Surveyors on building sites and in small offices need one instrument that measures angles and distances and also finds its own position by satellite, without a second pole and receiver. We want a total station, aimed by hand, with a built-in satellite antenna. It goes to survey dealers and hire firms, whose stock is dropped into vans, used by many hands and repaired locally.

The surveyor sights the same point with the telescope both ways up, so the instrument must be read and keyed from either side. Satellite position and angles must refer to the same vertical line. It is carried by hand, and also on its tripod over the shoulder. The upper part must lift off its levelling base, so that a target can take its place.

The maker is a medium-sized instrument firm with machining, sheet-metal, plastics, assembly and optical alignment departments. It has regular suppliers of castings, forgings, extrusions, springs, rubber, glass and electronics.

| Subject | Target or limit |
|---|---|
| Volume | 2,000 a year |
| Works cost | €2,000 at most |
| Size, upright, at any setting | 240 × 200 × 425 mm high |
| Mass with battery | 6.5 kg at most |
| Angles | 2 seconds of arc |
| Distance | 5,000 m to a prism, 2,000 m without |
| Telescope | at least 25 times, focus from 1.5 m |
| Fine aim | at least 1.5° each way, at most 0.7° a turn |
| Clamped axes | hold 0.3 N m |
| Running time | 8 hours at 20 °C on one battery |
| Tripod | 5/8-11 UNC screw; head up to 5° out of level |
| Levelling base | takes three 10 mm feet on a 72 mm circle |
| Carrying | jolts of 3 g without coming off its base |
| Surroundings | outdoors, −20 to 50 °C, IP55 |
| Lasers | class 3R at most, IEC 60825-1 |

---

### Loads are small, errors are smaller

I plan on 5.7 kg. A 3 g jolt then pulls the handle with 5.7 × 9.81 × 3 = 168 N. The part above the levelling base weighs about 5 kg and pulls its lock with 147 N. Lock and footscrews need care; 2 seconds needs more. On a bearing span of 44.5 mm, one micrometre of play tilts an axis by 4.6 seconds.

### The telescope's swing sets the height

The telescope must turn right over between the standards. Its eyepiece sweeps a radius of 84.6 mm. With the axis 218 mm above the tripod face, it passes the deck cover by 1.9 mm and the antenna by 1.4 mm. The body is 64 mm wide, between bosses 66 mm apart.

### An antenna under the carrying bar

The antenna belongs on the vertical axis, above the telescope. It is drawn there; its phase centre's offset must be measured. On top of the handle it would have the clearest sky, but the hand would need another 30 mm between bar and antenna, and the antenna would take the first knock. I put it between the handle's legs, 113 mm across, with the bar as its guard. The handle is glass-filled nylon, because a metal bar would shade the satellites. The price is a finger gap of only 29.5 mm over the dome. That is tight in gloves and stays open: the bar must rise, and the height limit leaves 42 mm.

Two M4 screws hold the handle. At their 3 mm necks the jolt gives 84 / 7.1 = 12 MPa. The nylon under their heads has still to be worked out.

### A vertical axis without play

Two catalogue bearings with 5 µm of run-out on this span would allow 23 seconds of tilt. Instead, a hardened, ground 20 mm spindle runs in a 25 mm sleeve on 120 balls of 2.5 mm, three rows at each end. Spindle, sleeve and cage are matched for 1 to 2 µm of preload. A ring of 3 mm balls carries the weight, and a nut keeps the spindle in.

### A horizontal axis that lies in a vee

The one-piece stainless shaft has 22 mm journals with 0.03 mm of clearance. In plain bores about 80 mm apart it could wander by 0.03 / 80, or 77 seconds. The bronze bushes are therefore relieved below, leaving two lands 90° apart, and gravity returns the shaft to one place.

### Reading the circles

Each axis has a 79 mm glass code disc. At the 35.5 mm track, 1 µm of eccentricity is 5.8 seconds, so two opposed heads read each disc and their mean cancels it. A 7.8 µm pixel is 45 seconds; fifty edges, each found to a tenth of a pixel, give 0.6 seconds a head. The vertical axis's disc stays with the base and its heads turn with the battery, so no cable crosses that axis.

### Clamps and fine screws

A brass collar grips a 36 mm steel journal on each axis. A quarter turn of the large knob presses a pad on it with 44 N through a spring. In a plain bore, at a friction of 0.15, this holds 2 × 44 × 0.15 × 0.018 = 0.24 N m, which is too little. Relieved opposite the pad, the collar bears on two lands with 63 N each, and holds 170 × 0.15 × 0.018 = 0.46 N m.

The small knob turns an M5 × 0.5 screw against the collar's arm, which a spring plunger holds without play. On arms of 48 and 56 mm a turn is 0.60° and 0.51°. The ordinary 0.8 mm pitch would give 0.95° on the shorter arm. To save tools and cost, both axes share knobs, bushes, plungers, pads and springs.

### Sighting and ranging through one objective

Objective and focus lens give 261 mm; an eyepiece of 8.7 mm makes that 30 times. A small mirror behind the objective sends the laser, and a dichroic plate and a second mirror fold the echo onto an avalanche photodiode.

Two geared micro steppers turn a dimming wheel and a shutter. The shutter, under 2 g and at most 27 mm off its shaft, needs 0.0005 N m; the motor gives 0.005. The balanced wheel needs less. Lasers and photodiode sit in sliding mounts, so alignment needs no precision in the bench.

### Levelling and locking

Footscrews at a radius of 56.5 mm, with 5 mm of travel each way, level 5.8° in the worst direction (10 mm over 97.9 mm). Travel of 4 mm would give only 4.7°.

The lock is a steel ring whose three narrowing slots climb cones on the feet. It floats under a wave spring, which shares 200 N among them; 0.3 mm of wear leaves 160 N, and as much scatter again brings that below the 147 N jolt. A sideways jolt is worse: with the centre of mass about 130 mm up, one foot lifts with 147 × 130 / 54, or about 350 N. The ring then rises 0.5 mm and meets ribs in the tribrach body; how far it bends there must be worked out. On the 5.5 kg above the ball ends, the same jolt pulls one footscrew with about 162 × 160 / 85 = 305 N, while the spring plate holds its ball end down with only 90 to 130 N. Held by that alone, the ball end would leave its seat and the instrument could fall from a shouldered tripod. Two M2.5 screws in the base plate therefore cross a groove above each ball, 6.1 mm apart where the ball is 7.4 mm wide. The ball rises 0.8 mm and meets them. With 153 N on each, across the seat's 6.6 mm, they bend at 350 MPa at most, against the 450 MPa of A2-70 steel. That grade must be ordered, and the stress of tightening added to the sum. A safety screw bars the lever.

### Power, screens and leads

The mean draw is 2.6 W. One lithium cell of 3.7 V and 3.1 Ah would last 4.4 hours; two give 22.9 Wh, or 8.8 hours. They clip into one side cover.

Each side has a 5 inch touch screen and fifteen keys. One computer serves both over a flat cable, as a second would add cost and draw. Looms run inside the standards and the lower body; a slip ring feeds the telescope, and sealed contacts feed the handle.

A lost port flap would leave its port open and miss IP55. Each flap is therefore moulded with a short strap, whose eye is held under one of the display's end screws.

### Making 2,000 a year

- **Castings:** alidade, telescope body, base, tribrach body and base plate are die-cast A380, drafted, and machined only at seats, bores and threads. Milling the alidade would start from 144 × 138 × 204 mm, or 11 kg of aluminium, mostly for chips.
- **Mouldings:** covers, displays, battery case and knobs are ASA, which stands sunlight, mostly with 2 mm walls. Keypads are silicone; flaps and grip strip are EPDM.
- **Turned and milled pieces:** screws, bushes, hubs and lens cells are turned; spindle, sleeve and shaft are also ground. Collars and optical bench are milled from plate.
- **Flat and other stock:** lock ring, spring plate, mounts, shutter and shield are laser-cut. The four reading-head brackets are sawn from one extruded profile. Springs are coiled.
- **Seals:** most gaskets are die-cut 1 mm foam, squeezed to 0.7 mm; the larger covers have lands round their screws that set this gap.

Optics, ball cages, code discs, vials, compensator, lasers, motors, screens, cells and connectors are bought. The circuit boards are assembled in the usual reflow process.

### Assembly and service

The footscrews go on the base plate and get their stop screws. The vertical axis is built, locked into the tribrach body and run onto the screws. The alidade is lowered over it and gets its heads, knobs and displays. The telescope is held between the standards while the shaft is pushed through and dowelled. Objective, distance meter, boards, handle and side covers follow. The battery goes in last and sets its catch keepers.

Six screws open either side cover, and two hand screws free the handle.

### Check against the brief

| Target | Verdict |
|---|---|
| Volume | served by castings and mouldings |
| Works cost | not costed, which must be done before release; shared knob pieces, castings and one computer serve it |
| Size | met: 215 × 179 × 383 mm of 240 × 200 × 425, knob out and footscrews up |
| Mass | met: 5.7 kg of 6.5 |
| Angles | to be tested; 0.6 seconds a head is only one share |
| Distance | to be tested |
| Telescope | 30 times against 25, met; focus from 1.2 m is an estimate to be tested |
| Fine aim | met: at least 2.0° each way, at most 0.60° a turn (limits 1.5° and 0.7°) |
| Clamped axes | met: 0.46 N m against 0.3, at a friction of 0.15 |
| Running time | not shown: 8.8 hours against 8, with new cells and ranging a tenth of the time, rests on an estimated draw, to be measured; cells that have lost a tenth fall short and need replacing |
| Tripod | met: 5/8-11 UNC, 5.8° against 5° |
| Levelling base | met: 10.2 mm holes on a 72 mm circle |
| Carrying | not shown: the lock ring on its ribs is to be worked out and tested, upward and sideways; so are the footscrews' stop screws, which bend at 350 MPa against 450 under 305 N, before tightening |
| Surroundings | to be tested; the battery will run shorter in frost |
| Lasers | ranging modules are class 3R; the finished instrument is to be tested |

Some weak spots stay open. An eyepiece backed out by more than about 1.4 mm strikes the antenna, so its thread needs a stop. A port whose flap is left open misses IP55, and the reticle has no lamp; the buyer must say whether either has to change. Knocks in a van call for a padded case, which isn't in the model yet, and a drop test. What the bar costs in satellite signal must be measured.

design.py (build123d, millimetres) builds the pieces and their assembly, and ends with product, the parts list, where each made piece names the folder of its shop programs. Its other words: bodies: what moves as one, the first standing still; joins: how the copies of a body hold; joints: a tree, each at 0 in the pose drawn; stops: copies that meet at the end of a range; couples: gears, screws, belts and cables; followers: pushed along until they touch; springs: their two ends; cables: drawn only; order: each copy with the way it comes from, and how far; show: about six seconds of the product at work; yearly: how many are made in a year; spec: the ratings, loads, sizes and flows of such a product; drives: what moves each axis; tools: tool points with their payload. Part 1 of 5:

FILE: design.py
"""Total station with a satellite antenna in its handle, on its tribrach. Both measuring axes are set by hand, with clamp and tangent screw."""
import math
from functools import cache

from build123d import *


# ---- General
COARSE, FINE_PITCH = {2: 0.4, 2.5: 0.45, 3: 0.5, 4: 0.7, 5: 0.8, 6: 1}, 0.5
CAST_WALL, CAST_STOCK, GRIND_STOCK, WALL, DRAFT = 3.5, 0.4, 0.12, 2, 1.5
GASKET, GASKET_GAP, LAND_D, TAPE = 1, 0.7, 4.6, 0.5  # closed-cell EPDM foam, squeezed by 30% until the lands round the screws seat
INSIDE_R = WALL / 2  # in the corners of mouldings
COUNTERBORE_D = 5.8  # DIN 974, for M2.5 pan heads
PCB = 1.6
UP, DOWN = (0, 0, 1), (0, 0, -1)

# ---- Tribrach
FOOTSCREW_R, FOOTSCREW_AT, LEVEL_TRAVEL, LEVEL_PITCH = 56.5, (0, 120, 240), 5, 0.75
PLATE_SIDE, PLATE_TIP, PLATE_PAD, PLATE_FLOOR, PLATE_TOP, PLATE_CHAMFER = 45.5, 67, 1, 4, 9, 0.5
TRIPOD_D, TRIPOD_PITCH, TRIPOD_BOSS_TOP = 15.875, 2.309, 13  # 5/8-11 UNC tripod screw
SPRING_PLATE_T, SPRING_PLATE_SCREW = 0.8, (41, 17)  # two screws beside each fork
FOOTSCREW_BALL_Z, FOOTSCREW_TOP, BALL_RAMP = 6.25, 41, [(6.9, PLATE_TOP - 0.1), (4.5, PLATE_TOP + 1)]
BALL_GROOVE, BALL_STOP = (4.7, 8.4), (66, 4.3, 6.6)  # the groove's two heights; the stop screws' seat, offset and height
FOOT_KNOB_D, FOOT_KNOB_Z, FOOT_KNOB_FLOOR = 36.6, (12.3, 22), 19
LEVEL_CAP_D, LEVEL_CAP_TOP, LEVEL_RECESS = 12.6, 54.5, (14.5, 1)
LEVEL_BUSH_D, LEVEL_BUSH_BORE, LEVEL_BUSH_Z, LEVEL_SEAT_D, LEVEL_SLIT_W, LEVEL_SLIT_END = 11, 9.2, (24, 52), 12.4, 1.5, 44
TRIBRACH_R, TRIBRACH_Z, TRIBRACH_LUG, TRIBRACH_SET_Z = 52, (31, 48), 67.5, 39
VIAL_R, VIAL_AT, VIAL_Z = 60, 321, 43
VIAL_FLOOR, VIAL_LIFT, VIAL_SCREW_R = 3, 1.2, 4.5
FOOT_R, FOOT_AT, FOOT_D = 36, (60, 180, 300), 10  # three feet of a tribrach
LOCK_Z, LOCK_T, LOCK_TURN, LOCK_AT, LOCK_LEVER_W, LOCK_SCREW_R = 34, 2, 20, 60, 10, 22.5
LOCK_KNOB_R, LOCK_DROP, LOCK_SLOT, LOCK_DWELL = 61, 0.5, (9.2, 7.2), 3  # slot: its width at the keyhole and where it is tight; degrees over which it stays so
LOCK_SPRING, LOCK_SPRING_H, LOCK_RISE = (56.4, 61.4), 2.8, 0.5  # the ring may rise so far before it meets the body
SAFETY_R, SAFETY_H = 50, 2

# ---- Azimuth axis
BASE_R, BASE_TOP, BASE_SEAT = 50, 70, 58
SLEEVE_Z, SLEEVE_BORE, SLEEVE_SCREW_R, HUB_D = (55, 112), 25, 25.5, 36
SPINDLE_D, SPINDLE_BORE, SPINDLE_SCREW_R, SPINDLE_LEAD_Z, SPINDLE_LEAD_AT = 20, 12, 21, 117.7, 135
PLUMMET_D, PLUMMET_L, PLUMMET_SEAL, PLUMMET_GAP, PLUMMET_FLANGE, PLUMMET_SCREW_R = 9, 30, (13, 1.5), 1.2, (30, 2), 12
THRUST_BALL, RADIAL_BALL, RADIAL_CAGE_L = 3, 2.5, 57.5
RADIAL_ROWS, RADIAL_BALLS, DRAIN_R = (3, 6.5, 10, 47.5, 51, 54.5), 20, 42.5
DISC_D, DISC_BORE, DISC_T, AZIMUTH_DISC_Z = 79, 50, 3, 107
HEAD_IN, HEAD_OUT, HEAD_LONG, HEAD_FOOT, HEAD_TOP, HEAD_TRACK, HEAD_JAW = 40.5, 46, 29, 20.5, 4.5, 35.5, (-7, -3.5)
HEAD_BOARD_SCREW, HEAD_FOOT_SCREW, HEAD_SIDE_SCREW, LAMP_D = 4.5, 11.5, (5.5, -16.5), 8.5

# ---- Clamp and tangent screws
AZIMUTH_ARM, AZIMUTH_KNOB_Z, AZIMUTH_KNOB_SEAT, AZIMUTH_PLUG = 48, 86, 56, 54
ELEVATION_ARM, ELEVATION_KNOB_Y, ELEVATION_KNOB_SEAT, ELEVATION_PLUG = 56, 51, 39.2, 38.5
BARREL_D, BARREL_L, CLAMP_KNOB_D, CLAMP_KNOB_Z, CLAMP_KNOB_FLOOR = 19.6, 11, 23.6, (11.3, 22), 17.5
TANGENT_NECK_D, TANGENT_KNOB_D, TANGENT_KNOB_Z = 18, 19.6, (19.5, 27, 34.5)
TANGENT_PITCH, TANGENT_TRAVEL, TANGENT_NUT_L, CLIP_AT, CLAMP_TURN, CLAMP_PIN_R = 0.5, 2, 12, 1.3, 90, 7.6
COLLAR_T, COLLAR_OD, EYE_FRONT, EYE_FLOOR, EYE_END, CAM_D, CAM_FLATS = 12, 48, -6, 6.5, 9.5, 9, 6.8
PAD_D, PAD_L, CLAMP_SPRING, CLAMP_SPRING_L, CLAMP_RODS, RELIEF_D, RELIEF_AT = 5, 5.5, (5, 1), 8.5, (11.5, 19.5), 35.6, -0.6
CLAMP_WAY_D, ADJUSTER = 5.2, (6, 5)
PLUG_L, PLUG_FLOOR, PLUNGER_OUT, PLUNGER_L, PLUNGER_DEEP, PLUNGER_BORE, PLUNGER_SPRING = 22, 3, 7, 16, 12.5, 5.5, (5.3, 0.9)
PLUNGER_D, CAM_JOURNAL, CAM_KNURL = 7, 9.96, 9.5

# ---- Alidade
AXIS_Z = 218
SIDE_R, SIDE_HALF, SIDE_WIDEST_Z, SIDE_BOTTOM, SIDE_TOP, SIDE_CORNER = 600, 38.8, 150, 70.5, 270, 7
STANDARD_IN, STANDARD_PAD, STANDARD_RIM, STANDARD_ROOF, HANDLE_SEAT = 35, 40.5, 69, 264.5, 271
BULGE_R = 46  # round the elevation disc
WEDGE_HALF, DECK_Z, DECK_PAD_Z, DECK_SEAT_Z, FLOOR_HOLE_R = 50.5, 127, 127.5, 120, 44
DECK_BORE_DEEP = 3.5  # for the spindle's pilot; blind, so that the deck keeps rain off the spindle
COVER_SCREWS = [(side * x, z) for x, z in ((22, 264.5), (31, 176), (27.6, 80.5)) for side in (-1, 1)]
MAIN_BOARD_Y, MAIN_BOARD_SCREWS = 61, [(x, z) for z in (79, 163) for x in (-16, 16)]
COMPENSATOR_Z, COMPENSATOR_SCREWS, COMPENSATOR_SCREW_Z = 138, (-6, 6), 133.5
COMPENSATOR_SET_Z, COMPENSATOR_RIDGE, COMPENSATOR_T, DISC_SPRING = 161.5, 0.85, 2.5, (3.2, 8, 0.3)
SLIP_POST_Y, SLIP_POST_Z, SLIP_POST_X = 59.2, 249, (-9, 9)
DECK_COVER_SCREWS, PLATE_VIAL_X, PLATE_VIAL_SCREW, PLATE_VIAL_LUG = [(-8, -24), (-8, 24)], 35, 18.5, 2
SOCKET_X, LOOM_CLIP_X, DRIVER_D = -48, 31, 5

# ---- Side covers and battery; heights count from the covers' seat
COVER_SEAT = STANDARD_RIM + GASKET_GAP
COVER_WALL_H, COVER_CREASE_H, COVER_CROWN_H, COVER_FLANK, CROWN_ACROSS, CROWN_ALONG, COVER_SCREW_H = 5, 12, 15.5, 11, 140, 3800, 3.5
LABEL_W, LABEL_H, LABEL_Z = 34, 12.6, 98
SCALLOP_X, SCALLOP_Z, SCALLOP_R, SCALLOP_FLOOR = 23.4, 105.6, 15, 4.8
BATTERY_Z, BATTERY_PEAK, BAY_FLOOR, PACK_WALL, PACK_SEAM = (111.5, 200.7), 202.7, -8.5, 1.5, 10.4
WELL_HALF, WELL_STEP, WELL_CORNER, WELL_ROUND, PACK_PLAY = 24, 4.2, 3.2, 2.6, 0.3
CATCH_Z, CATCH_L, CATCH_TRAVEL, CATCH_NOTCH_X, CATCH_SPRING_H, CATCH_SPRING_X = 153.5, 19.4, 2.2, 23.2, 8, (19.9, 24.4)
CATCH_SOLE, CATCH_SPRING, POCKET_HALF, POCKET_WALL = 9.4, (3, 0.3), 10.4, 1.2
CATCH_EAR_X, CATCH_EAR_HALF, CATCH_EAR_T, CATCH_PLAY = (22.3, 27.2), 11.6, 1.1, 0.1
KEEPER_LIP_X, CATCH_OVERLAP, CATCH_LEAD_IN, CATCH_LEAD_ANGLE = 32.1, 1.2, 0.9, 30  # the lead-in of hook and lip: its width, and its angle to the battery's way
CELL_X, CELL_H, CELL_Z, CELL_L, TAB_T, CONTACT_Z = 9.25, 2.6, 117, 65, 0.2, 190.6
CONTACT_HALF, CONTACT_BORE, CONTACT_DEEP, CONTACT_LEAD_IN, CONTACT_SEAL, CONTACT_SEAL_H, MODULE = 6, 11.4, 5.5, 0.6, (9, 1.5), 2.5, (36, 13.6, 3)
TRIGGER_Z = 135

# ---- Elevation axis
SHAFT_D, JOURNAL_D, SHAFT_SHOULDER, SHAFT_FLOAT, SHAFT_END, SHAFT_BORE, SHAFT_LIGHT_D, SHAFT_SCREW_R, SHAFT_LEAD_Y = 30, 22, 32.5, 0.3, 52, 9, 22, 7.75, -18
BUSH_D, BUSH_FLANGE_D, BUSH_FACE, BUSH_SCREW_R, BUSH_BOSS_Y = 32, 50, 44.8, 20.5, 33
VEE_D, VEE_DROP, SHAFT_LEAD_D, SHAFT_PIN = 20, 1.5, 8, (4, 10)
WAVE_H, HUB_WEB, FELT_D, FELT_T = 0.9, 3, 26, 2
ELEVATION_DISC_Y = STANDARD_PAD + HEAD_FOOT

# ---- Telescope; z runs along the sight line from the elevation axis
SCOPE_X, SCOPE_Y, SCOPE_Z, SCOPE_CORNER, SCOPE_WALL = 30, 31.5, (-59, 49), 9, 3
SCOPE_COVER_CROWN, SCOPE_COVER_ROUND = ((-62, 21.4), (5, 27), (52, 25.2)), 7.5
SCOPE_COVER_SCREWS, SCOPE_COVER_SCREW_H = [(y, z) for y in (-25, 25) for z in (-52.5, 42.5)], 4
SIGHT_Z, SIGHT_L, SIGHT_W, SIGHT_SEAT, SIGHT_H, SIGHT_SCREW = -2.5, 29, 9, 27.2, 8.6, 7.5
OBJECTIVE_END, EYEPIECE_END, CELL_D, CELL_SPIGOT = 70, -84, 58, 54
PARTITION_Z, FOCUS_TUBE_D, FOCUS_SLEEVE_D, FOCUS_Z, FOCUS_TRAVEL, FOCUS_PITCH = (-21, -16), 19, 29, -33.8, 7.5, 1.5
FOCUS_RING_D, FOCUS_RING_Z, FOCUS_SEAL, FOCUS_SEAL_Z = 52, (-70, -60.3), (27, 1.5), -57
FOCUS_BORE, LEAD_IN_Z, LEAD_IN_ANGLE, LEAD_IN_R = FOCUS_SLEEVE_D + 0.4, -57.9, 20, 1  # ISO 3601-2 lead-in for that O-ring
RING_SEAT_D, RING_FLAT, CARRIER_FLAT, CARRIER_BORE, SLEEVE_END, TUBE_SEAL, TUBE_SEAL_Z = 28, 13, 6.9, 11, -66, (19, 1), -64
# Lenses: diameter, thickness on the axis, rear and front radius (negative: hollow; 0: flat), and the z of the rear vertex
FRONT_LENS, OBJECTIVE_LENS, FOCUS_LENS = (52, 7.8, 173, 79.2, 60.2), (50, 12.2, -158, 70.5, 47.5), (12.5, 3, -33.5, 0)
FIELD_LENS, MIDDLE_LENS, EYE_LENS = (9, 5.4, -13.6, -13.6, -73.3), (11, 5.5, 12.3, 15.8, -79), (12, 4.7, 0, 12.2, -83.8)
DIFFUSER, DIFFUSER_Y = (3, 0.3), 6.5
BENCH_X, BENCH_T, BENCH_SCREWS = 24, 5, [(y, z) for y in (-24, 24) for z in (-18.5, 32)]
SPLITTER_D, SPLITTER_Z, RECEIVER_Z, LASER_Z, LASER_Y, WHEEL_AT, SHUTTER_AT = 27, (2.5, 4.5), 25, 38, (0, -10), (-9, 19.5), (10, 16)
WHEEL_D, WHEEL_H, SHUTTER_H, BLADE_T, SHUTTER_SWING, SHUTTER_TAIL, REFERENCE_W = 27, -2, -5.6, 0.5, 30, 9, 3
OPTIC_D, MOUNT_T, MOUNT_SCREWS, MOUNT_TURNS, MOUNT_SHIFT, INDEX_D, INDEX_L = 6, 2, (6.5, 11.2), (0, 225, 20), 0.4, 4, 10
SHAFT_SET_Y, SHIELD_T, SHIELD_H = 26, 0.5, 6

# ---- Displays; x across, y up the slope from the lower edge, z from the back out to the screen
DISPLAY_LEAN, DISPLAY_FOOT = 27, (88, 54.2)
DISPLAY_HALF, DISPLAY_L, DISPLAY_CORNER, DISPLAY_SEAM, DISPLAY_T, PLINTH_H, PLINTH_Y = 67, 92, (3, 8), 9.3, 22.3, 6, (21.8, 84.6)
DISPLAY_SCREWS, DISPLAY_LAND_D = [(x, y) for x in (-44.5, 44.5) for y in (41, 75)], 5.2
END_SCREWS, END_SCREW_Z = [(1, 81), (1, 13), (-1, 62), (-1, 17)], 13
SIDE_SCREW_X, SEAM_LUG, SWITCH_Y, CARD_EDGE, BAFFLE_X, BAFFLE_Z = (-19.5, 19.5), (4, 6.4), 8.4, 64.7, (62.5, 63.5), 13.2
SCREEN_W, SCREEN_H, SCREEN_Y = 111, 62, 50  # 5 inch, 16 to 9
KEYS, KEY_PITCH, KEY_W, KEY_H, KEY_Y, KEY_OUT = 15, 7.8, 5.4, 4.6, 7.5, 2
SCREEN_T, AERIAL_X, AERIAL_Y, AERIAL_PLUG, LINK_PLUG = 3.5, 31, 17.5, (17.4, 24), (6.7, 79.5)
SCREEN_Z = DISPLAY_T - WALL - TAPE - SCREEN_T
FLAPS, FLAP_TOP, FLAP_HINGE_L, FLAP_STEP, FLAP_STUD_D = ((40.5, 77), (17, 38.5)), 17.6, 9, 0.8, 3
FLAP_T, FLAP_EYE, FLAP_EYE_D, FLAP_STRAP_W = 1.2, 4, 6, 4  # the strap's eye lies so far beyond the flap, under an end screw
DISPLAY_BOARD_Z, SPEAKER_Y, DISPLAY_BOARD_SCREWS = 9.5, 12, [(x, y) for x in (-55, 55) for y in (20, 82)]

# ---- Handle and antenna
HANDLE_EDGE, HANDLE_TOP, HANDLE_BAR_Z = ((25, HANDLE_SEAT), (18.5, 333), (10.9, 375)), 375, 361
LEG_IN, LEG_WEB, LEG_OUT, CAP_OUT = (58.4, 56.2), 60.5, 67, (77, 71)
WINDOW_W, WINDOW_Z, HANDLE_SCREW_Y, HANDLE_PEG_X, HANDLE_HEAD_D, HANDLE_HEAD_H = 17.4, (281, 301), 63.5, 14.3, 15, 7.5
STRIP_W, STRIP_TOP, GRIP_SLOT = 9, 377.5, (8.5, 50)
HANDLE_CONTACT, HANDLE_SOCKET_D, HANDLE_PADS, HANDLE_INSERT, HANDLE_SCREW_TIP = (13.5, -63), 8, (12, 6.4, 2.4), (6, 6), 266.3
HANDLE_STAGE, HANDLE_GASKET, HANDLE_GASKET_GAP, HANDLE_GASKET_WINDOW = (12, 6.2, 1), 2, 1.35, (8, 3.2)
ANTENNA_R, ANTENNA_BOTTOM, ANTENNA_SEAM, BAND_T = 56.5, 304, (310.8, 312.2), 2
DOME_SHOULDER, DOME_CROWN = 320.5, ((50, 321.6), (30, 329), (0, 331.5))
ANTENNA_SCREW_R, EAR_SCREW_X, EAR_Z, EAR_Y, EAR_LEAD_Z = 49, (-11, 11), 307.6, 57.4, 308.6
RECEIVER_BOARD_Z, RECEIVER_SCREWS, GROUND_Z, GROUND_SCREW_R, ANTENNA_LEAD_X = 310.6, [(x, y) for x in (-24, 24) for y in (-19, 19)], 316.5, 39, 24


# ======== Modelling helpers
def polar(r, angle, z=0):
    return (r * math.cos(math.radians(angle)), r * math.sin(math.radians(angle)), z)


def frame(origin, x_dir, z_dir):
    return Plane(origin, x_dir, z_dir).location


def toward(origin, z_dir):
    return Plane(origin, z_dir=z_dir).location


def block(x0, x1, y0, y1, z0, z1):
    return Solid.make_box(abs(x1 - x0), abs(y1 - y0), abs(z1 - z0), Plane((min(x0, x1), min(y0, y1), min(z0, z1))))


def rod(d, start, end, d_end=None):
    """A cylinder, or a cone if it ends in another diameter."""
    way = Vector(end) - Vector(start)
    plane = Plane(start, z_dir=way)
    return Solid.make_cone(d / 2, d_end / 2, way.length, plane) if d_end else Solid.make_cylinder(d / 2, way.length, plane)


def boss(d, x, y, tip, root, draft=1):
    """A drafted round post along z: d at its tip, wider at its root."""
    return rod(d, (x, y, tip), (x, y, root), d + 2 * abs(root - tip) * math.tan(math.radians(draft)))


def outline(points, z=0):
    """A face through (x, y) or (x, y, corner radius)."""
    face = Face(Wire.make_polygon([(*p[:2], z) for p in points]))
    for x, y, r in (p for p in points if len(p) > 2 and p[2]):
        face = face.fillet_2d(r, [face.vertices().sort_by_distance((x, y, z))[0]])
    return face


def rect(x0, x1, y0, y1, r=0, z=0):
    low, high = r if isinstance(r, tuple) else (r, r)
    return outline([(x0, y0, low), (x1, y0, low), (x1, y1, high), (x0, y1, high)], z)


def prism(face, high, draft=0):
    """The face raised along z, or sunk if high is negative; it narrows by the draft."""
    solid = Solid.extrude(face, (0, 0, high))
    flanks = [f for f in solid.faces() if abs(f.normal_at().Z) < 0.5]
    return solid.draft(flanks, Plane((0, 0, face.center().Z), z_dir=(0, 0, high)), draft) if draft else solid


def round_end(solid, r, way):
    """Rounds the edges of the face that lies furthest that way."""
    return solid.fillet(r, solid.faces().sort_by(Axis((0, 0, 0), way))[-1].edges())


def creases(solid):
    """The edges at which two faces meet at more than 30 degrees."""
    normals = {}
    for face in solid.faces():
        for edge in face.edges():
            normals.setdefault(edge, []).append(face.normal_at(edge @ 0.5))
    return [edge for edge, pair in normals.items() if pair[0].get_angle(pair[-1]) > 30]


def along_y(face, y0, y1):
    """A face drawn in x and z, extruded from y0 to y1."""
    return Solid.extrude(Plane.XZ.offset(-y0) * face, (0, y1 - y0, 0))


def from_middle(face, reach, draft):
    """A face drawn in y and z, extruded both ways along x with draft."""
    return Plane.YZ * prism(face, reach, draft).fuse(prism(face, -reach, draft))


def spun(profile):
    """A solid of revolution about z from (diameter, z) or (diameter, z, corner radius)."""
    return Solid.revolve(Plane.XZ * outline([(p[0] / 2, *p[1:]) for p in profile]), 360, Axis.Z)


def ring(bore, d, z0, z1):
    return spun([(bore, z0), (d, z0), (d, z1), (bore, z1)])


def flutes(count, r, z0, z1, d):
    """Grip grooves round a knob, which open toward z1."""
    return [rod(d, polar(r, 360 * i / count, z0), polar(r - abs(z1 - z0) / 40, 360 * i / count, z1), d * 1.15) for i in range(count)]


def drilled(at, along, d, depth, **more):
    return dict(at=tuple(at), along=tuple(along), d=d, depth=depth, **more)


def tapped(at, along, d, deep, pitch=None, through=False):
    pitch = pitch or COARSE[d]
    deep += 2.2 * pitch * through
    return drilled(at, along, round(d - pitch, 2), round(deep + 2 * pitch, 2), tap=d, tap_depth=round(deep, 2), pitch=pitch)


def hole_shapes(holes):
    """Drilled holes with their points; threads stand at the major diameter."""
    shapes = []
    for hole in holes:
        d, depth = hole.get("ream", hole["d"]), hole["depth"]
        mouth = hole.get("tap", d)
        sink = hole.get("countersink", mouth)
        profile = [(0, -0.4), (sink, -0.4), *([(sink, 0), (mouth, (sink - mouth) / 2)] if sink > mouth else [])]
        profile += [(mouth, hole["tap_depth"]), (d, hole["tap_depth"])] if "tap" in hole else []
        shapes.append(toward(hole["at"], hole["along"]) * spun([*profile, (d, depth), (0, depth + 0.3 * d)]))
    return shapes


def lands(places, z=0, d=LAND_D):
    """They stand in a gasket's holes and take the screws' force."""
    return [rod(d, (x, y, z), (x, y, z - GASKET_GAP)) for x, y in places]


def spring_tube(d, wire, length):
    return ring(d - 2 * wire, d, 0, length)


# ======== Frames
NEAR = frame((0, -COVER_SEAT, AXIS_Z), (1, 0, 0), (0, -1, 0))
HALF_TURN = (Rot(0, 0, 0), Rot(0, 0, 180))
FAR = HALF_TURN[1] * NEAR
SCOPE = Pos(0, 0, AXIS_Z)
SCOPE_SIDES = [SCOPE * turn * frame((0, 0, 0), (0, 1, 0), (1, 0, 0)) for turn in HALF_TURN]
DISPLAY = Plane((DISPLAY_FOOT[0], 0, DISPLAY_FOOT[1]), (0, 1, 0), (math.cos(math.radians(DISPLAY_LEAN)), 0, math.sin(math.radians(DISPLAY_LEAN))))
DISPLAYS = [turn * DISPLAY.location for turn in HALF_TURN]
TRUNNIONS = [SCOPE * turn * frame((0, 0, 0), (1, 0, 0), (0, -1, 0)) for turn in HALF_TURN]  # z runs out through the battery side, then the encoder side
COLLARS = [Pos(0, 0, AZIMUTH_KNOB_Z), frame((0, -ELEVATION_KNOB_Y, AXIS_Z), DOWN, (0, -1, 0))]  # x along the arm
ARMS, KNOB_SEATS, PLUG_SEATS = (AZIMUTH_ARM, ELEVATION_ARM), (AZIMUTH_KNOB_SEAT, ELEVATION_KNOB_SEAT), (AZIMUTH_PLUG, ELEVATION_PLUG)
KNOBS = [collar * frame((arm, -seat, 0), (1, 0, 0), (0, -1, 0)) for collar, arm, seat in zip(COLLARS, ARMS, KNOB_SEATS)]
PLUGS = [collar * frame((arm, seat, 0), (1, 0, 0), (0, -1, 0)) for collar, arm, seat in zip(COLLARS, ARMS, PLUG_SEATS)]
HEADS = [*(SCOPE * Pos(0, 0, AZIMUTH_DISC_Z - AXIS_Z) * frame((0, 0, 0), (0, side, 0), DOWN) for side in (1, -1)),
         *(frame((0, ELEVATION_DISC_Y, AXIS_Z), (0, 0, side), (0, 1, 0)) for side in (1, -1))]
FOOTSCREWS = [Rot(0, 0, angle) * Pos(FOOTSCREW_R, 0, 0) for angle in FOOTSCREW_AT]
CATCHES = [NEAR * Pos(0, CATCH_Z - AXIS_Z, 0) * turn for turn in HALF_TURN]
CONTACT = Pos(0, CONTACT_Z - AXIS_Z, BAY_FLOOR)  # in the battery cover


# ======== Tribrach
def plate_outline(inset=0, z=0):
    """A triangle with cut, rounded corners."""
    side, tip = PLATE_SIDE - inset, PLATE_TIP - inset
    half = (side - tip / 2) / math.sin(math.radians(60))
    corners = [Vector(tip, way * half).rotate(Axis.Z, angle) for angle in FOOTSCREW_AT for way in (-1, 1)]
    return outline([(c.X, c.Y, 10 - inset) for c in corners], z)


SPRING_PLATE_SCREWS = [tuple(Vector(SPRING_PLATE_SCREW[0], side * SPRING_PLATE_SCREW[1]).rotate(Axis.Z, a))[:2] for a in FOOTSCREW_AT for side in (-1, 1)]
BALL_SEATS = [drilled(polar(FOOTSCREW_R, a, PLATE_TOP), DOWN, 9, 4.71) for a in FOOTSCREW_AT]
BALL_STOPS = [Rot(0, 0, a) * frame((BALL_STOP[0], side * BALL_STOP[1], BALL_STOP[2]), (0, 1, 0), (1, 0, 0)) for a in FOOTSCREW_AT for side in (-1, 1)]  # z out of the plate
BASE_PLATE_HOLES = [tapped((0, 0, TRIPOD_BOSS_TOP), DOWN, TRIPOD_D, TRIPOD_BOSS_TOP - PLATE_PAD, TRIPOD_PITCH, through=True) | {"d": 13.5},
                    *(tapped((x, y, PLATE_TOP), DOWN, 3, PLATE_TOP, through=True) for x, y in SPRING_PLATE_SCREWS),
                    *(hole for at in BALL_STOPS for hole in (drilled(at.position, -Plane(at).z_dir, 2.7, 12.8), tapped((at * Pos(0, 0, -12.8)).position, -Plane(at).z_dir, 2.5, 4, through=True)))]


def base_plate_casting(stock=0):
    """Stock lies on the rim and the bosses, which are faced."""
    top = PLATE_TOP + stock
    with BuildPart() as plate:
        add(prism(plate_outline(z=PLATE_PAD), top - PLATE_PAD, 2))
        chamfer(plate.faces().sort_by(Axis.Z)[-1].edges(), PLATE_CHAMFER + stock)
        add(prism(plate_outline(3.2, top), PLATE_FLOOR - top, 4), mode=Mode.SUBTRACT)
        add([prism(plate_outline(0.3, PLATE_PAD), -PLATE_PAD, 10) & (Rot(0, 0, a) * block(38, 80, -40, 40, -1, 2)) for a in FOOTSCREW_AT])
        add(boss(23, 0, 0, TRIPOD_BOSS_TOP, PLATE_FLOOR, 3))
        for angle in FOOTSCREW_AT:
            add(Rot(0, 0, angle) * prism(rect(8, 60, -1.3, 1.3, z=PLATE_FLOOR), PLATE_TOP - PLATE_FLOOR - 1, 4))
            add(boss(16, *polar(FOOTSCREW_R, angle)[:2], top, PLATE_FLOOR, 4))
            add(boss(6.6, *polar(FOOTSCREW_R, angle)[:2], 4.6, top, 5), mode=Mode.SUBTRACT)
        add([boss(6.5, x, y, top, PLATE_FLOOR, 4) for x, y in SPRING_PLATE_SCREWS])
        add(boss(11.4, 0, 0, PLATE_PAD, TRIPOD_BOSS_TOP, 3), mode=Mode.SUBTRACT)
    return plate.part


def make_base_plate():
    with BuildPart() as plate:
        add(base_plate_casting())
        add([*hole_shapes(BALL_SEATS + BASE_PLATE_HOLES), *(rod(5.6, at.position, (at * Pos(0, 0, 4)).position) for at in BALL_STOPS)], mode=Mode.SUBTRACT)
    return plate.part


def make_spring_plate():
    """Full-hard strip. Each fork is bent up 0.6 mm and holds a footscrew's ball end in its seat with 110 N (90 to 130); the tilted instrument pulls with 85 N."""
    with BuildPart() as plate:
        with BuildSketch():
            add(plate_outline(1.5))
            Circle(12.5, mode=Mode.SUBTRACT)
            with Locations(SPRING_PLATE_SCREWS):
                Circle(1.7, mode=Mode.SUBTRACT)
            with PolarLocations(FOOTSCREW_R + 10, 3):
                SlotCenterToCenter(20, 5.4, mode=Mode.SUBTRACT)
        extrude(amount=SPRING_PLATE_T)
    return plate.part


def make_footscrew():
    """Two screws in the base plate cross the groove above its ball, and keep it in its seat in a jolt."""
    ball, seat = FOOTSCREW_BALL_Z, FOOT_KNOB_Z[0]
    with BuildPart() as screw:
        add(spun([(0, ball), (BALL_RAMP[0][0], ball), *BALL_RAMP, (BALL_RAMP[1][0], seat), (11, seat), (11, seat + 1), (9.09, seat + 1), (9.09, FOOT_KNOB_FLOOR - 0.5), (8.4, FOOT_KNOB_FLOOR),
                  (6.8, FOOT_KNOB_FLOOR), (6.8, FOOT_KNOB_FLOOR + 1.5), (8, FOOT_KNOB_FLOOR + 1.5), (8, FOOTSCREW_TOP - 0.5), (7, FOOTSCREW_TOP), (0, FOOTSCREW_TOP)]))
        with Locations((0, 0, ball)):
            Sphere(4, arc_size2=0, align=(Align.CENTER, Align.CENTER, Align.MAX))
        add([ring(BALL_RAMP[1][0], 9, *BALL_GROOVE), *hole_shapes([tapped((0, 0, FOOTSCREW_TOP), DOWN, 4, 7)])], mode=Mode.SUBTRACT)
    return screw.part


def make_footscrew_knob():
    (low, top), floor, d = FOOT_KNOB_Z, FOOT_KNOB_FLOOR, FOOT_KNOB_D
    with BuildPart() as knob:
        add(spun([(9, floor - 3), (9.06, low + 1), (12.6, low + 1), (13, floor - 2), (16.4, floor - 1.6), (16.8, top - 2.4, 1), (d - 5.4, top - 3.2, 1.5), (d - 4.8, low), (d, low), (d - 0.6, top - 1, 2.5),
                  (17.2, top, 1.5), (16.8, top + 4), (LEVEL_SEAT_D + 0.9, top + 4), (LEVEL_SEAT_D + 0.6, floor), (9, floor)]))
        add(flutes(60, d / 2 + 0.1, low + 1.5, top, 1.1), mode=Mode.SUBTRACT)
    return knob.part


LEVEL_CAP_SEAT = TRIBRACH_Z[1] - LEVEL_RECESS[1]


def footscrew_bush_blank():
    (low, top), d, shoulder, seat = LEVEL_BUSH_Z, LEVEL_BUSH_D - 0.02, FOOTSCREW_TOP - LEVEL_TRAVEL, TRIBRACH_Z[0]
    return spun([(8, low), (LEVEL_SEAT_D - 0.8, low), (LEVEL_SEAT_D, low + 0.4), (LEVEL_SEAT_D, seat), (d, seat),
                 (d, top - 0.3), (d - 0.6, top), (LEVEL_BUSH_BORE, top), (LEVEL_BUSH_BORE, shoulder), (8, shoulder)])


def make_footscrew_bush():
    """Tapped M8 x 0.75 and slit through both walls. The body is clamped between its collar and the cap, the side screw bends its outer half in until the thread has no play, and the footscrew's stop washer meets the shoulder inside."""
    with BuildPart() as bush:
        add(footscrew_bush_blank())
        with BuildSketch(Plane.XZ):
            SlotCenterPoint((0, LEVEL_BUSH_Z[0]), (0, LEVEL_SLIT_END), LEVEL_SLIT_W)
        extrude(amount=LEVEL_SEAT_D, both=True, mode=Mode.SUBTRACT)
    return bush.part


LEVEL_CAP_THREAD_END, LEVEL_CAP_ROOF = LEVEL_BUSH_Z[1] + 0.8, LEVEL_CAP_TOP - 0.8


def make_footscrew_cap():
    """A cap nut, M11 x 0.5, that holds the body down on the bush."""
    low, top, d, core = LEVEL_CAP_SEAT, LEVEL_CAP_TOP, LEVEL_CAP_D, LEVEL_BUSH_D - FINE_PITCH
    with BuildPart() as cap:
        add(spun([(LEVEL_BUSH_D, low), (d, low), (d, top - 0.4), (d - 0.8, top), (0, top), (0, LEVEL_CAP_ROOF), (core, LEVEL_CAP_ROOF), (core, LEVEL_CAP_THREAD_END), (LEVEL_BUSH_D, LEVEL_CAP_THREAD_END)]))
    return cap.part


def tribrach_outline():
    with BuildSketch(Plane.XY.offset(TRIBRACH_Z[0])) as shape:
        Circle(TRIBRACH_R)
        for angle, tip, half in [*((a, TRIBRACH_LUG, 9.3) for a in FOOTSCREW_AT), (VIAL_AT, VIAL_R + 11, 10.6)]:
            add(Rot(0, 0, angle) * outline([(40, -half - 3), (tip, -half, 5), (tip, half, 5), (40, half + 3)]))
        roots = [v for v in shape.vertices() if abs(Vector(v).length - TRIBRACH_R) < 0.1 and abs(v.Y) > 1]
        between = lambda v: math.degrees(math.atan2(v.Y, v.X)) % 360 > VIAL_AT
        fillet([v for v in roots if between(v)], 3.5)
        fillet([v for v in shape.vertices() if any((Vector(v) - Vector(r)).length < 0.01 for r in roots if not between(r))], 14)
    return shape.sketch.face()


LOCK_SEAT = LOCK_Z + LOCK_T
LOCK_STOP, LOCK_SPRING_SEAT = LOCK_SEAT + LOCK_RISE, LOCK_SEAT + LOCK_SPRING_H


def lever_notch(mouth=TRIBRACH_Z[0], floor=LOCK_STOP, root=46.5):
    """The lock lever swings between its two flanks."""
    half = LOCK_LEVER_W / 2 + 0.6
    corners = [Vector(x, y).rotate(Axis.Z, angle) for y, angle, ends in ((-half, -1, (root, 75)), (half, LOCK_TURN, (75, root))) for x in ends]
    return Rot(0, 0, LOCK_AT) * prism(outline([(p.X, p.Y) for p in corners], mouth), floor - mouth, 3)


def lever_room():
    """The notch, with the recess into which the safety screw is turned."""
    return lever_notch().fuse(Rot(0, 0, LOCK_AT) * prism(rect(47, 60, -2.2, 2.2, 0, LOCK_SEAT), SAFETY_H + LOCK_RISE + 0.1, 5))


VIAL = Pos(*polar(VIAL_R, VIAL_AT, VIAL_Z))
VIAL_SCREWS = [polar(VIAL_SCREW_R, VIAL_AT + a) for a in FOOTSCREW_AT]
TRIBRACH_HOLES = [*(drilled(polar(FOOTSCREW_R, a, TRIBRACH_Z[0]), UP, LEVEL_BUSH_D - 0.3, 18, ream=LEVEL_BUSH_D, countersink=LEVEL_BUSH_D + 0.4) for a in FOOTSCREW_AT),
                  *(drilled(polar(FOOT_R, a, TRIBRACH_Z[1]), DOWN, 10.2, 13) for a in FOOT_AT), *(drilled(VIAL.position + at, DOWN, 2.4, VIAL_FLOOR + 0.5) for at in VIAL_SCREWS),
                  *(tapped(polar(LOCK_SCREW_R, a, TRIBRACH_Z[0]), UP, 3, 6.5) for a in FOOTSCREW_AT),
                  *(tapped(polar(TRIBRACH_LUG - 0.3, a, TRIBRACH_SET_Z), polar(-1, a), 3, 5.8, through=True) for a in FOOTSCREW_AT)]


def tribrach_casting():
    (low, top), roof = TRIBRACH_Z, TRIBRACH_Z[1] - CAST_WALL
    with BuildPart() as body:
        add(prism(tribrach_outline(), top - low, 2))
        fillet(body.faces().sort_by(Axis.Z)[-1].edges(), 2)
        add(spun([(55.6, low), (2 * TRIBRACH_R - 7, low), (2 * TRIBRACH_R - 8.4, roof, 1.5), (63, roof, 1.5), (62.4, LOCK_SPRING_SEAT), (56.1, LOCK_SPRING_SEAT)]), mode=Mode.SUBTRACT)
        add(spun([(0, low), (49.6, low), (48.4, roof, 1.5), (34.4, roof), (34, top), (0, top)]), mode=Mode.SUBTRACT)
        for screw, foot in zip(FOOTSCREW_AT, FOOT_AT):
            add([boss(17.4, *polar(FOOTSCREW_R, screw)[:2], low, roof, 2), boss(6.4, *polar(LOCK_SCREW_R, screw)[:2], low, roof, 3), boss(15, *polar(FOOT_R, foot)[:2], LOCK_SPRING_SEAT, roof + 0.6, 3)])
            add(Rot(0, 0, foot) * prism(rect(FOOT_R + 5.4, TRIBRACH_R - 2, -4, 4, 0, roof + 0.6), LOCK_STOP - roof - 0.6, 2))  # backs the lock ring against a jolt
            add([boss(9, *polar(FOOTSCREW_R, screw)[:2], top, low, 2), boss(8.4, *polar(FOOT_R, foot)[:2], top, LOCK_SPRING_SEAT, 2)], mode=Mode.SUBTRACT)
            add(boss(LEVEL_RECESS[0], *polar(FOOTSCREW_R, screw)[:2], top - LEVEL_RECESS[1], top, 20), mode=Mode.SUBTRACT)
        add([boss(16.1, *polar(VIAL_R, VIAL_AT)[:2], VIAL_Z, top, 2), boss(14.6, *polar(VIAL_R, VIAL_AT)[:2], VIAL_Z - VIAL_FLOOR, low, 3), lever_room()], mode=Mode.SUBTRACT)
    return body.part


def make_tribrach_body():
    with BuildPart() as body:
        add(tribrach_casting())
        add(hole_shapes(TRIBRACH_HOLES), mode=Mode.SUBTRACT)
    return body.part


def wedge_slot():
    """It narrows from the keyhole on, then runs parallel to its round end, which stops the ring."""
    wide, tight = LOCK_SLOT
    ramp = [(-LOCK_TURN, wide), (-(LOCK_TURN + LOCK_DWELL) / 2, (wide + tight) / 2), (-LOCK_DWELL, tight)]
    dwell = [(angle, tight) for angle in (-LOCK_DWELL, -LOCK_DWELL / 2, 0)]
    flank = lambda run, side: [polar(FOOT_R + side * width / 2, angle) for angle, width in run]
    nose = [(FOOT_R + tight / 2, 0), (FOOT_R, tight / 2), (FOOT_R - tight / 2, 0)]
    arcs = [flank(ramp, 1), flank(dwell, 1), nose, flank(dwell, -1)[::-1], flank(ramp, -1)[::-1]]
    return Face(Wire([*(Edge.make_three_point_arc(*arc) for arc in arcs), Edge.make_line(arcs[-1][2], arcs[0][0])]))


LOCK_RING_HOLES = [tapped((SAFETY_R, 0, 0), UP, 3, LOCK_T, through=True)]


def lock_ring_blank():
    with BuildPart() as lock:
        with BuildSketch():
            Circle(44.5)
            add(rect(40, LOCK_KNOB_R + 5, -LOCK_LEVER_W / 2, LOCK_LEVER_W / 2, 2))
            Circle(28.2, mode=Mode.SUBTRACT)
            with PolarLocations(0, 3):
                add(wedge_slot(), mode=Mode.SUBTRACT)
            with PolarLocations(FOOT_R, 3, -LOCK_TURN):
                Circle(FOOT_D / 2 + 0.3, mode=Mode.SUBTRACT)
            with Locations((LOCK_KNOB_R, 0)):
                Circle(1.35, mode=Mode.SUBTRACT)
        extrude(amount=LOCK_T)
    return lock.part


def make_lock_ring():
    """Its three narrowing slots climb the greased cones of the feet, with about 45 N on the knob. It floats on them under the wave spring,
    which shares 200 N among all three feet; 0.3 mm of scatter or wear changes that by 40 N. x runs along its lever."""
    with BuildPart() as lock:
        add(lock_ring_blank())
        add(hole_shapes(LOCK_RING_HOLES), mode=Mode.SUBTRACT)
    return lock.part


def lever_slot():
    return prism(rect(-9, 5.3, -5.2, 5.2, 1, -LOCK_T), LOCK_T, 3)


def make_lock_knob():
    """Sits astride the lever's end."""
    with BuildPart() as knob:
        add(prism(rect(-6.5, 7.5, -7.2, 7.2, 3, -LOCK_T), 10, 2))
        fillet(knob.faces().sort_by(Axis.Z)[-1].edges(), 2)
        add([lever_slot(), prism(rect(-4.4, 5.1, -5, 5, 1), 6, 2)], mode=Mode.SUBTRACT)
        add(boss(4.6, 0, 0, 0, 6.1))
        add(rod(1.8, (0, 0, 0), (0, 0, 5.5)), mode=Mode.SUBTRACT)
    return knob.part


def cover_notch():
    return lever_notch(LOCK_SEAT - 0.3, LOCK_Z - 1, 40)


def make_lock_cover():
    """Its rim centres the lock ring, which the spring presses on its ridge when open."""
    low, rim, rest = TRIBRACH_Z[0], LOCK_SEAT - 0.3, LOCK_Z - LOCK_DROP
    with BuildPart() as cover:
        add(spun([(30, low - 2.5), (92.2, low - 2.5, 1), (92.7, rim), (89.8, rim), (89.5, low), (61.2, low), (60.9, rest), (57.5, rest), (57.2, low), (30, low)]))
        add(cover_notch(), mode=Mode.SUBTRACT)
        with PolarLocations(LOCK_SCREW_R, 3):
            Cylinder(1.7, 100, mode=Mode.SUBTRACT)
    return cover.part


# ======== Alidade
def side_x(z, inset=0):
    """Half the width of a standard at that height."""
    return math.sqrt((SIDE_R - inset) ** 2 - (z - SIDE_WIDEST_Z) ** 2) - SIDE_R + SIDE_HALF


def side_face(inset, bottom, top, corner, h=0, peak=None):
    """The outline of a standard or its cover, about the elevation axis; with peak its top edge rises to a point."""
    edge = lambda side: [(side * side_x(z, inset), z - AXIS_Z, h) for z in (bottom, SIDE_WIDEST_Z, top)]
    right, left = edge(1), edge(-1)[::-1]
    ridge = [right[2], *([(0, peak - AXIS_Z, h)] if peak else []), left[0]]
    face = Face(Wire([Edge.make_line(left[2], right[0]), Edge.make_three_point_arc(*right), *(Edge.make_line(a, b) for a, b in zip(ridge, ridge[1:])), Edge.make_three_point_arc(*left)]))
    for points, radius in (((left[2], right[0]), corner), ((left[0], right[2]), min(corner, 1.5))):
        face = face.fillet_2d(radius, [face.vertices().sort_by_distance(p)[0] for p in points])
    return face


def wedge_body():
    """The lower body, whose sloping ends carry the displays."""
    seat = DISPLAY.offset(-PLINTH_H - GASKET_GAP)
    reach = lambda z: seat.origin.X - (z - seat.origin.Z) * math.tan(math.radians(DISPLAY_LEAN))
    with BuildPart() as wedge:
        add(from_middle(rect(-WEDGE_HALF - 0.6, WEDGE_HALF + 0.6, SIDE_BOTTOM - 10, DECK_Z, (0, 4)), 85, 1))
        add(along_y(outline([(side * reach(z), z) for side, z in ((-1, SIDE_BOTTOM), (1, SIDE_BOTTOM), (1, DECK_Z + 2), (-1, DECK_Z + 2))]), -60, 60), mode=Mode.INTERSECT)
    return wedge.part


TUNNEL_MOUTH, TUNNEL_TOP, TUNNEL_DRAFT = 80, DECK_Z - 3.6, 0.8
TUNNEL_ROOF = Pos(TUNNEL_MOUTH, 0, TUNNEL_TOP) * Rot(0, -TUNNEL_DRAFT, 0)


def wedge_room():
    """The tunnel from display to display, with ribs for their screws and the thick middle of the deck."""
    wall, rib, floor, roof = WEDGE_HALF - 3.3, WEDGE_HALF - 8.5, SIDE_BOTTOM + 2.4, TUNNEL_TOP
    half = [(wall, floor, 2), (wall, 78.4, 2), (rib, 78.4, 1), (rib, 94, 1), (wall, 94, 2), (wall, 110.5, 2), (rib, 110.5, 1), (rib, roof, 2)]
    mouth = Plane.YZ.offset(-TUNNEL_MOUTH) * prism(outline([*half, *((-y, z, r) for y, z, r in half[::-1])]), TUNNEL_MOUTH, TUNNEL_DRAFT)
    seat = DECK_SEAT_Z - CAST_STOCK - 0.3
    with BuildPart() as room:
        add([mouth, Rot(0, 0, 180) * mouth])
        add(along_y(outline([(0, seat), (26, seat + 0.4), (28, DECK_Z), (-28, DECK_Z), (-26, seat + 0.4)]), -45, 45), mode=Mode.SUBTRACT)
    return room.part


def standard_room(side, grow=0):
    """The hollow of the battery standard (side -1) or the encoder standard (1)."""
    web, deep = STANDARD_IN + CAST_WALL, STANDARD_RIM + 0.5 - STANDARD_IN - CAST_WALL
    with BuildPart() as room:
        add(prism(side_face(3 - grow, SIDE_BOTTOM + 3.2, HANDLE_SEAT - 3.2, 4, deep), -deep, DRAFT))
        if side > 0:
            add(boss(2 * BULGE_R - 7.6, 0, 0, 0, deep, DRAFT))
    return TRUNNIONS[side > 0] * Pos(0, 0, web) * room.part


def post(d, x, z, side, tip, draft=DRAFT):
    """A drafted boss that rises from a standard's web."""
    root = STANDARD_IN + 2
    return rod(d, (x, side * tip, z), (x, side * root, z), d + 2 * (tip - root) * math.tan(math.radians(draft)))


def knob_pad(x, y, z, r):
    """A pad on the lower body's side, run in to the standard; its face is spot-faced."""
    root, out = SIDE_HALF - 5, abs(y) + CAST_STOCK
    with BuildPart() as pad:
        add(Plane.YZ.offset(root) * prism(rect(WEDGE_HALF - 2.5, out + 0.45, z - r - 0.25, z + r + 0.25), abs(x) + r - root, 1))
        add(rod(2 * r, (abs(x), 40, z), (abs(x), 60, z)).fuse(block(root, abs(x), 40, 60, z - r - 1, z + r + 1)), mode=Mode.INTERSECT)
    shape = pad.part if x > 0 else pad.part.mirror(Plane.YZ)
    return shape if y > 0 else shape.mirror(Plane.XZ)


def roof(y, side):
    """All that lies beyond y on that side; the face leans away from the parting for draft."""
    slope = 50 * math.tan(math.radians(1))
    return prism(outline([(x, side * v) for x, v in ((0, y), (50, y + slope), (50, 80), (-50, 80), (-50, y + slope))]), 300)


def bush_cores():
    return [rod(BUSH_D - 1.8, (0, side * (BUSH_BOSS_Y - 0.5), AXIS_Z), (0, side * (STANDARD_PAD + 2), AXIS_Z), BUSH_D - 0.9) for side in (-1, 1)]


def pad_cores():
    """The pads' cored holes, and a pocket in each pad's root."""
    holes = [rod(d, (x, math.copysign(WEDGE_HALF - 10, y), z), (x, math.copysign(STANDARD_RIM + 2, y), z), d + 1.6) for (x, y, z, *_), d in zip(PADS, (11.7, 7.7, 7.2))]
    pocket = lambda x, y, z, r: rect(*sorted(math.copysign(v, x) for v in (35.6, abs(x) - 0.8 * r)), z - r + 2.5, z + r - 2.5, 1.4, -math.copysign(STANDARD_RIM + 2, y))
    return holes + [Plane.XZ * prism(pocket(x, y, z, r), math.copysign(STANDARD_RIM + 7 - WEDGE_HALF, y), 1) for x, y, z, r, _ in PADS]


def floor_core():
    return boss(2 * FLOOR_HOLE_R, 0, 0, SIDE_BOTTOM + 4.5, BASE_TOP - 4, 2.5)


PADS = [(AZIMUTH_ARM, -AZIMUTH_KNOB_SEAT, AZIMUTH_KNOB_Z, 11.3, 20), (AZIMUTH_ARM, AZIMUTH_PLUG, AZIMUTH_KNOB_Z, 8.5, 13), (SOCKET_X, AZIMUTH_PLUG, AZIMUTH_KNOB_Z, 8.5, 13)]  # place, radius, spot face
SPINDLE_SEAT_D = 52
ELEVATION_KNOB_Z = AXIS_Z - ELEVATION_ARM
BUSH_SCREWS = [polar(BUSH_SCREW_R, a)[:2] for a in (45, 135, 230, 310)]  # unevenly spaced, so that a bush fits only with its vee down
HEAD_MID = (HEAD_IN + HEAD_OUT) / 2
HEAD_PAD_HALF = HEAD_LONG / 2 + 1
HEAD_PADS = [(-1, DECK_SEAT_Z, DECK_Z + 1, HEAD_PAD_HALF), (1, DECK_SEAT_Z, COMPENSATOR_Z, HEAD_PAD_HALF), (1, COMPENSATOR_SET_Z - 4.5, COMPENSATOR_SET_Z + 4.5, 6),
             (1, AXIS_Z - HEAD_OUT - 1.5, AXIS_Z - HEAD_IN + 1.5, HEAD_PAD_HALF), (1, AXIS_Z + HEAD_IN - 1.5, AXIS_Z + HEAD_OUT + 0.2, HEAD_PAD_HALF)]  # side, from, to, half width
COMPENSATOR_AT = [*((x, COMPENSATOR_SCREW_Z) for x in COMPENSATOR_SCREWS), (0, COMPENSATOR_SET_Z)]
DISPLAY_SEAT_HOLES = [tapped((place * Pos(x, y, -PLINTH_H - GASKET_GAP)).position, -Plane(place).z_dir, 3, 6.5) for place in DISPLAYS for x, y in DISPLAY_SCREWS]

ALIDADE_HOLES = [*(tapped((x, side * STANDARD_RIM, z), (0, -side, 0), 2.5, 6) for side in (-1, 1) for x, z in COVER_SCREWS),
                 *(tapped((x, side * STANDARD_PAD, AXIS_Z + z), (0, -side, 0), 3, STANDARD_PAD - BUSH_BOSS_Y, through=True) for side in (-1, 1) for x, z in BUSH_SCREWS),
                 *(tapped((way * HEAD_SIDE_SCREW[0], side * STANDARD_PAD, AZIMUTH_DISC_Z - HEAD_SIDE_SCREW[1]), (0, -side, 0), 2.5, 6) for side in (-1, 1) for way in (-1, 1)),
                 *(tapped((way * HEAD_FOOT_SCREW, STANDARD_PAD, AXIS_Z + end * HEAD_MID), (0, -1, 0), 2.5, STANDARD_PAD - STANDARD_IN, through=True) for end in (-1, 1) for way in (-1, 1)),
                 *(tapped((x, STANDARD_PAD, z), (0, -1, 0), 3, STANDARD_PAD - STANDARD_IN, through=True) for x, z in COMPENSATOR_AT),
                 *(tapped((x, MAIN_BOARD_Y, z), (0, -1, 0), 2.5, 6) for x, z in MAIN_BOARD_SCREWS),
                 *(tapped((x, -SLIP_POST_Y, SLIP_POST_Z), (0, 1, 0), 2.5, 6) for x in SLIP_POST_X),
                 *(drilled(polar(SPINDLE_SCREW_R, a, DECK_PAD_Z), DOWN, 3.4, 9) for a in range(0, 360, 90)),
                 *(tapped((x, y, DECK_PAD_Z), DOWN, 2.5, DECK_PAD_Z - DECK_SEAT_Z, through=True) for x, y in DECK_COVER_SCREWS),
                 *(tapped((PLATE_VIAL_X, side * PLATE_VIAL_SCREW, DECK_PAD_Z), DOWN, 2.5, 5, through=True) for side in (-1, 1)),
                 *(tapped((0, side * HANDLE_SCREW_Y, HANDLE_SEAT), DOWN, HANDLE_INSERT[0], HANDLE_SEAT - STANDARD_ROOF, 0.75, through=True) for side in (-1, 1)),
                 *(drilled((-HANDLE_PEG_X, side * HANDLE_SCREW_Y, HANDLE_SEAT), DOWN, 3.5, 3.2) for side in (-1, 1)),
                 drilled((*HANDLE_CONTACT, HANDLE_SEAT), DOWN, HANDLE_SOCKET_D, 8),
                 *DISPLAY_SEAT_HOLES]
KNOB_HOLES = [tapped((AZIMUTH_ARM, -AZIMUTH_KNOB_SEAT, AZIMUTH_KNOB_Z), (0, 1, 0), 14, 8, 1) | {"depth": 16},
              tapped((AZIMUTH_ARM, AZIMUTH_PLUG, AZIMUTH_KNOB_Z), (0, -1, 0), 10, 14, 1, through=True),
              tapped((SOCKET_X, AZIMUTH_PLUG, AZIMUTH_KNOB_Z), (0, -1, 0), 9, 14, 0.5, through=True),
              tapped((-ELEVATION_KNOB_SEAT, -ELEVATION_KNOB_Y, ELEVATION_KNOB_Z), (1, 0, 0), 14, 6.5, 1, through=True),
              tapped((ELEVATION_PLUG + 0.2, -ELEVATION_KNOB_Y, ELEVATION_KNOB_Z), (-1, 0, 0), 10, 7, 1, through=True)]


@cache
def alidade_casting(stock=0):
    """The U-shaped body; stock lies on the faces that are machined."""
    rim, pad = STANDARD_RIM + stock, STANDARD_PAD + stock
    with BuildPart() as body:
        add(wedge_body())
        for side, place in zip((-1, 1), TRUNNIONS):
            with BuildPart(mode=Mode.PRIVATE) as standard:
                add(place * prism(side_face(0, SIDE_BOTTOM, HANDLE_SEAT, SIDE_CORNER, STANDARD_IN - 1), rim - STANDARD_IN + 1))
                if stock:
                    half = side_x(HANDLE_SEAT) - 0.9
                    add(along_y(outline([(-half, HANDLE_SEAT - 1), (half, HANDLE_SEAT - 1), (half, HANDLE_SEAT + stock), (0, HANDLE_SEAT + 2 * stock), (-half, HANDLE_SEAT + stock)]), side * (STANDARD_IN - 1), side * rim))
                if side > 0:
                    add(place * rod(2 * BULGE_R, (0, 0, STANDARD_IN - 1), (0, 0, rim)))
                add(roof(STANDARD_IN, side), mode=Mode.INTERSECT)
            add(standard.part)
            add(rod(BUSH_FLANGE_D, (0, side * (BUSH_BOSS_Y - 1), AXIS_Z), (0, side * (STANDARD_IN + 1), AXIS_Z), BUSH_FLANGE_D + 2) & roof(BUSH_BOSS_Y, side))
        add([knob_pad(*pad[:4]) for pad in PADS])
        add(rod(BARREL_D + 0.6, (-ELEVATION_KNOB_SEAT, -ELEVATION_KNOB_Y, ELEVATION_KNOB_Z), (2 - SIDE_HALF, -ELEVATION_KNOB_Y, ELEVATION_KNOB_Z), BARREL_D + 1.4))
        add(prism(rect(-27, 41, -30, 30, 3, DECK_Z - 1.5), DECK_PAD_Z - DECK_Z + 1.5, 10))
        add(spun([(2 * FLOOR_HOLE_R - 1, BASE_TOP - 3), (2 * FLOOR_HOLE_R + 4.4, BASE_TOP - 3), (2 * FLOOR_HOLE_R + 4.8, SIDE_BOTTOM + 1), (2 * FLOOR_HOLE_R - 1, SIDE_BOTTOM + 1)]))  # labyrinth lip
        for side in (-1, 1):
            add(standard_room(side), mode=Mode.SUBTRACT)
            add([post(7, x, z, side, rim, 1) for x, z in COVER_SCREWS])
            webs = [(*sorted((x, math.copysign(side_x(z) - 1.6, x))), z - 3, z + 3) for x, z in COVER_SCREWS]
            webs += [(x - half, x + half, z, HANDLE_SEAT - 2) for x, z, half in ((0, STANDARD_ROOF + 0.4, COVER_SCREWS[1][0]), *((x, z, 3) for x, z in COVER_SCREWS[:2]))]
            add([Plane.XZ * prism(rect(*web, 0, -side * rim), side * (rim - STANDARD_IN - 2), -1) for web in webs])
            add(post(BUSH_FLANGE_D + 1, 0, AXIS_Z, side, pad, 10))
        add([post(6, x, z, 1, MAIN_BOARD_Y) for x, z in MAIN_BOARD_SCREWS] + [post(6, x, SLIP_POST_Z, -1, SLIP_POST_Y) for x in SLIP_POST_X])
        add([Plane.XZ.offset(-STANDARD_IN - 2) * prism(rect(x - 2.4, x + 2.4, SIDE_BOTTOM + 1, z), STANDARD_IN + 2.5 - MAIN_BOARD_Y, 1) for x, z in MAIN_BOARD_SCREWS[:2]])
        add([along_y(rect(-half, half, z0, z1, 3 * (z0 > AXIS_Z)), side * (STANDARD_IN + 2), side * pad) for side, z0, z1, half in HEAD_PADS])
        add(along_y(rect(-HEAD_PAD_HALF - 4, HEAD_PAD_HALF + 4, AXIS_Z + HEAD_MID - 2, HANDLE_SEAT - 2), STANDARD_IN + 2, STANDARD_PAD - 0.5))
        for x0, x1, half in ((31.5, SIDE_HALF - 1, 8.5), (1 - SIDE_HALF, 6 - ELEVATION_KNOB_SEAT, 10)):
            add(Plane.XZ.offset(STANDARD_IN + 2) * prism(rect(x0, x1, ELEVATION_KNOB_Z - half, COVER_SCREWS[2][1], 1), ELEVATION_KNOB_Y + half - STANDARD_IN - 2, DRAFT))
        add(wedge_room(), mode=Mode.SUBTRACT)
        add([floor_core(), *bush_cores(), *pad_cores()], mode=Mode.SUBTRACT)
    return body.part


def make_alidade():
    with BuildPart() as body:
        add(alidade_casting())
        add([rod(BUSH_D, (0, -STANDARD_PAD - 1, AXIS_Z), (0, STANDARD_PAD + 1, AXIS_Z)), rod(SPINDLE_D, (0, 0, DECK_SEAT_Z - 1), (0, 0, DECK_SEAT_Z + DECK_BORE_DEEP))], mode=Mode.SUBTRACT)
        add([rod(spot_face, (x, y, z), (x, y * 1.1, z)) for x, y, z, _, spot_face in PADS] + [rod(SPINDLE_SEAT_D, (0, 0, DECK_SEAT_Z - 2), (0, 0, DECK_SEAT_Z))], mode=Mode.SUBTRACT)
        add(hole_shapes(ALIDADE_HOLES + KNOB_HOLES), mode=Mode.SUBTRACT)
    return body.part


def side_gasket(bulge):
    with BuildPart() as gasket:
        with BuildSketch():
            add(side_face(0, SIDE_BOTTOM, SIDE_TOP, SIDE_CORNER))
            if bulge:
                Circle(BULGE_R)
            add(side_face(3.1, SIDE_BOTTOM + 3.2, SIDE_TOP - 3.2, 4), mode=Mode.SUBTRACT)
            if bulge:
                Circle(BULGE_R - 3.2, mode=Mode.SUBTRACT)
            with Locations([(x, z - AXIS_Z) for x, z in COVER_SCREWS]):
                Circle(4.7)
                Circle(LAND_D / 2 + 0.15, mode=Mode.SUBTRACT)
        extrude(amount=GASKET)
    return gasket.part


def make_battery_cover_gasket():
    return side_gasket(False)


def make_encoder_cover_gasket():
    return side_gasket(True)


def deck_cover_body(wall=0):
    low = DECK_PAD_Z - bool(wall)
    with BuildPart() as cover:
        add(prism(rect(-26 + wall, 40.5 - wall, -29 + wall, 29 - wall, 3 - wall, low), DECK_PAD_Z + 4 - wall - low, 3))
        add(prism(rect(PLATE_VIAL_X - 5.2 + wall, PLATE_VIAL_X + 5.2 - wall, wall - PLATE_VIAL_SCREW - 6, PLATE_VIAL_SCREW + 6 - wall, 2.5 - wall, low + 0.5), DECK_PAD_Z + 8 - wall - low, 2))
    return cover.part


def make_deck_cover():
    """Hides the spindle's screws and guards the plate vial, which it doesn't touch."""
    with BuildPart() as cover:
        add(deck_cover_body())
        add(deck_cover_body(1.4), mode=Mode.SUBTRACT)
        add([boss(5.6, x, y, DECK_PAD_Z, DECK_PAD_Z + 3) for x, y in DECK_COVER_SCREWS])
        add([rod(2.8, (x, y, DECK_PAD_Z), (x, y, DECK_PAD_Z + 2.6)) for x, y in DECK_COVER_SCREWS], mode=Mode.SUBTRACT)
        add([rod(2.8, (x, y, DECK_PAD_Z + 2.6), (x, y, DECK_PAD_Z + 4), 5.6) for x, y in DECK_COVER_SCREWS], mode=Mode.SUBTRACT)
        add(prism(rect(PLATE_VIAL_X - 2, PLATE_VIAL_X + 2, -11, 11, 1.5, DECK_PAD_Z + 5), 5), mode=Mode.SUBTRACT)
    return cover.part
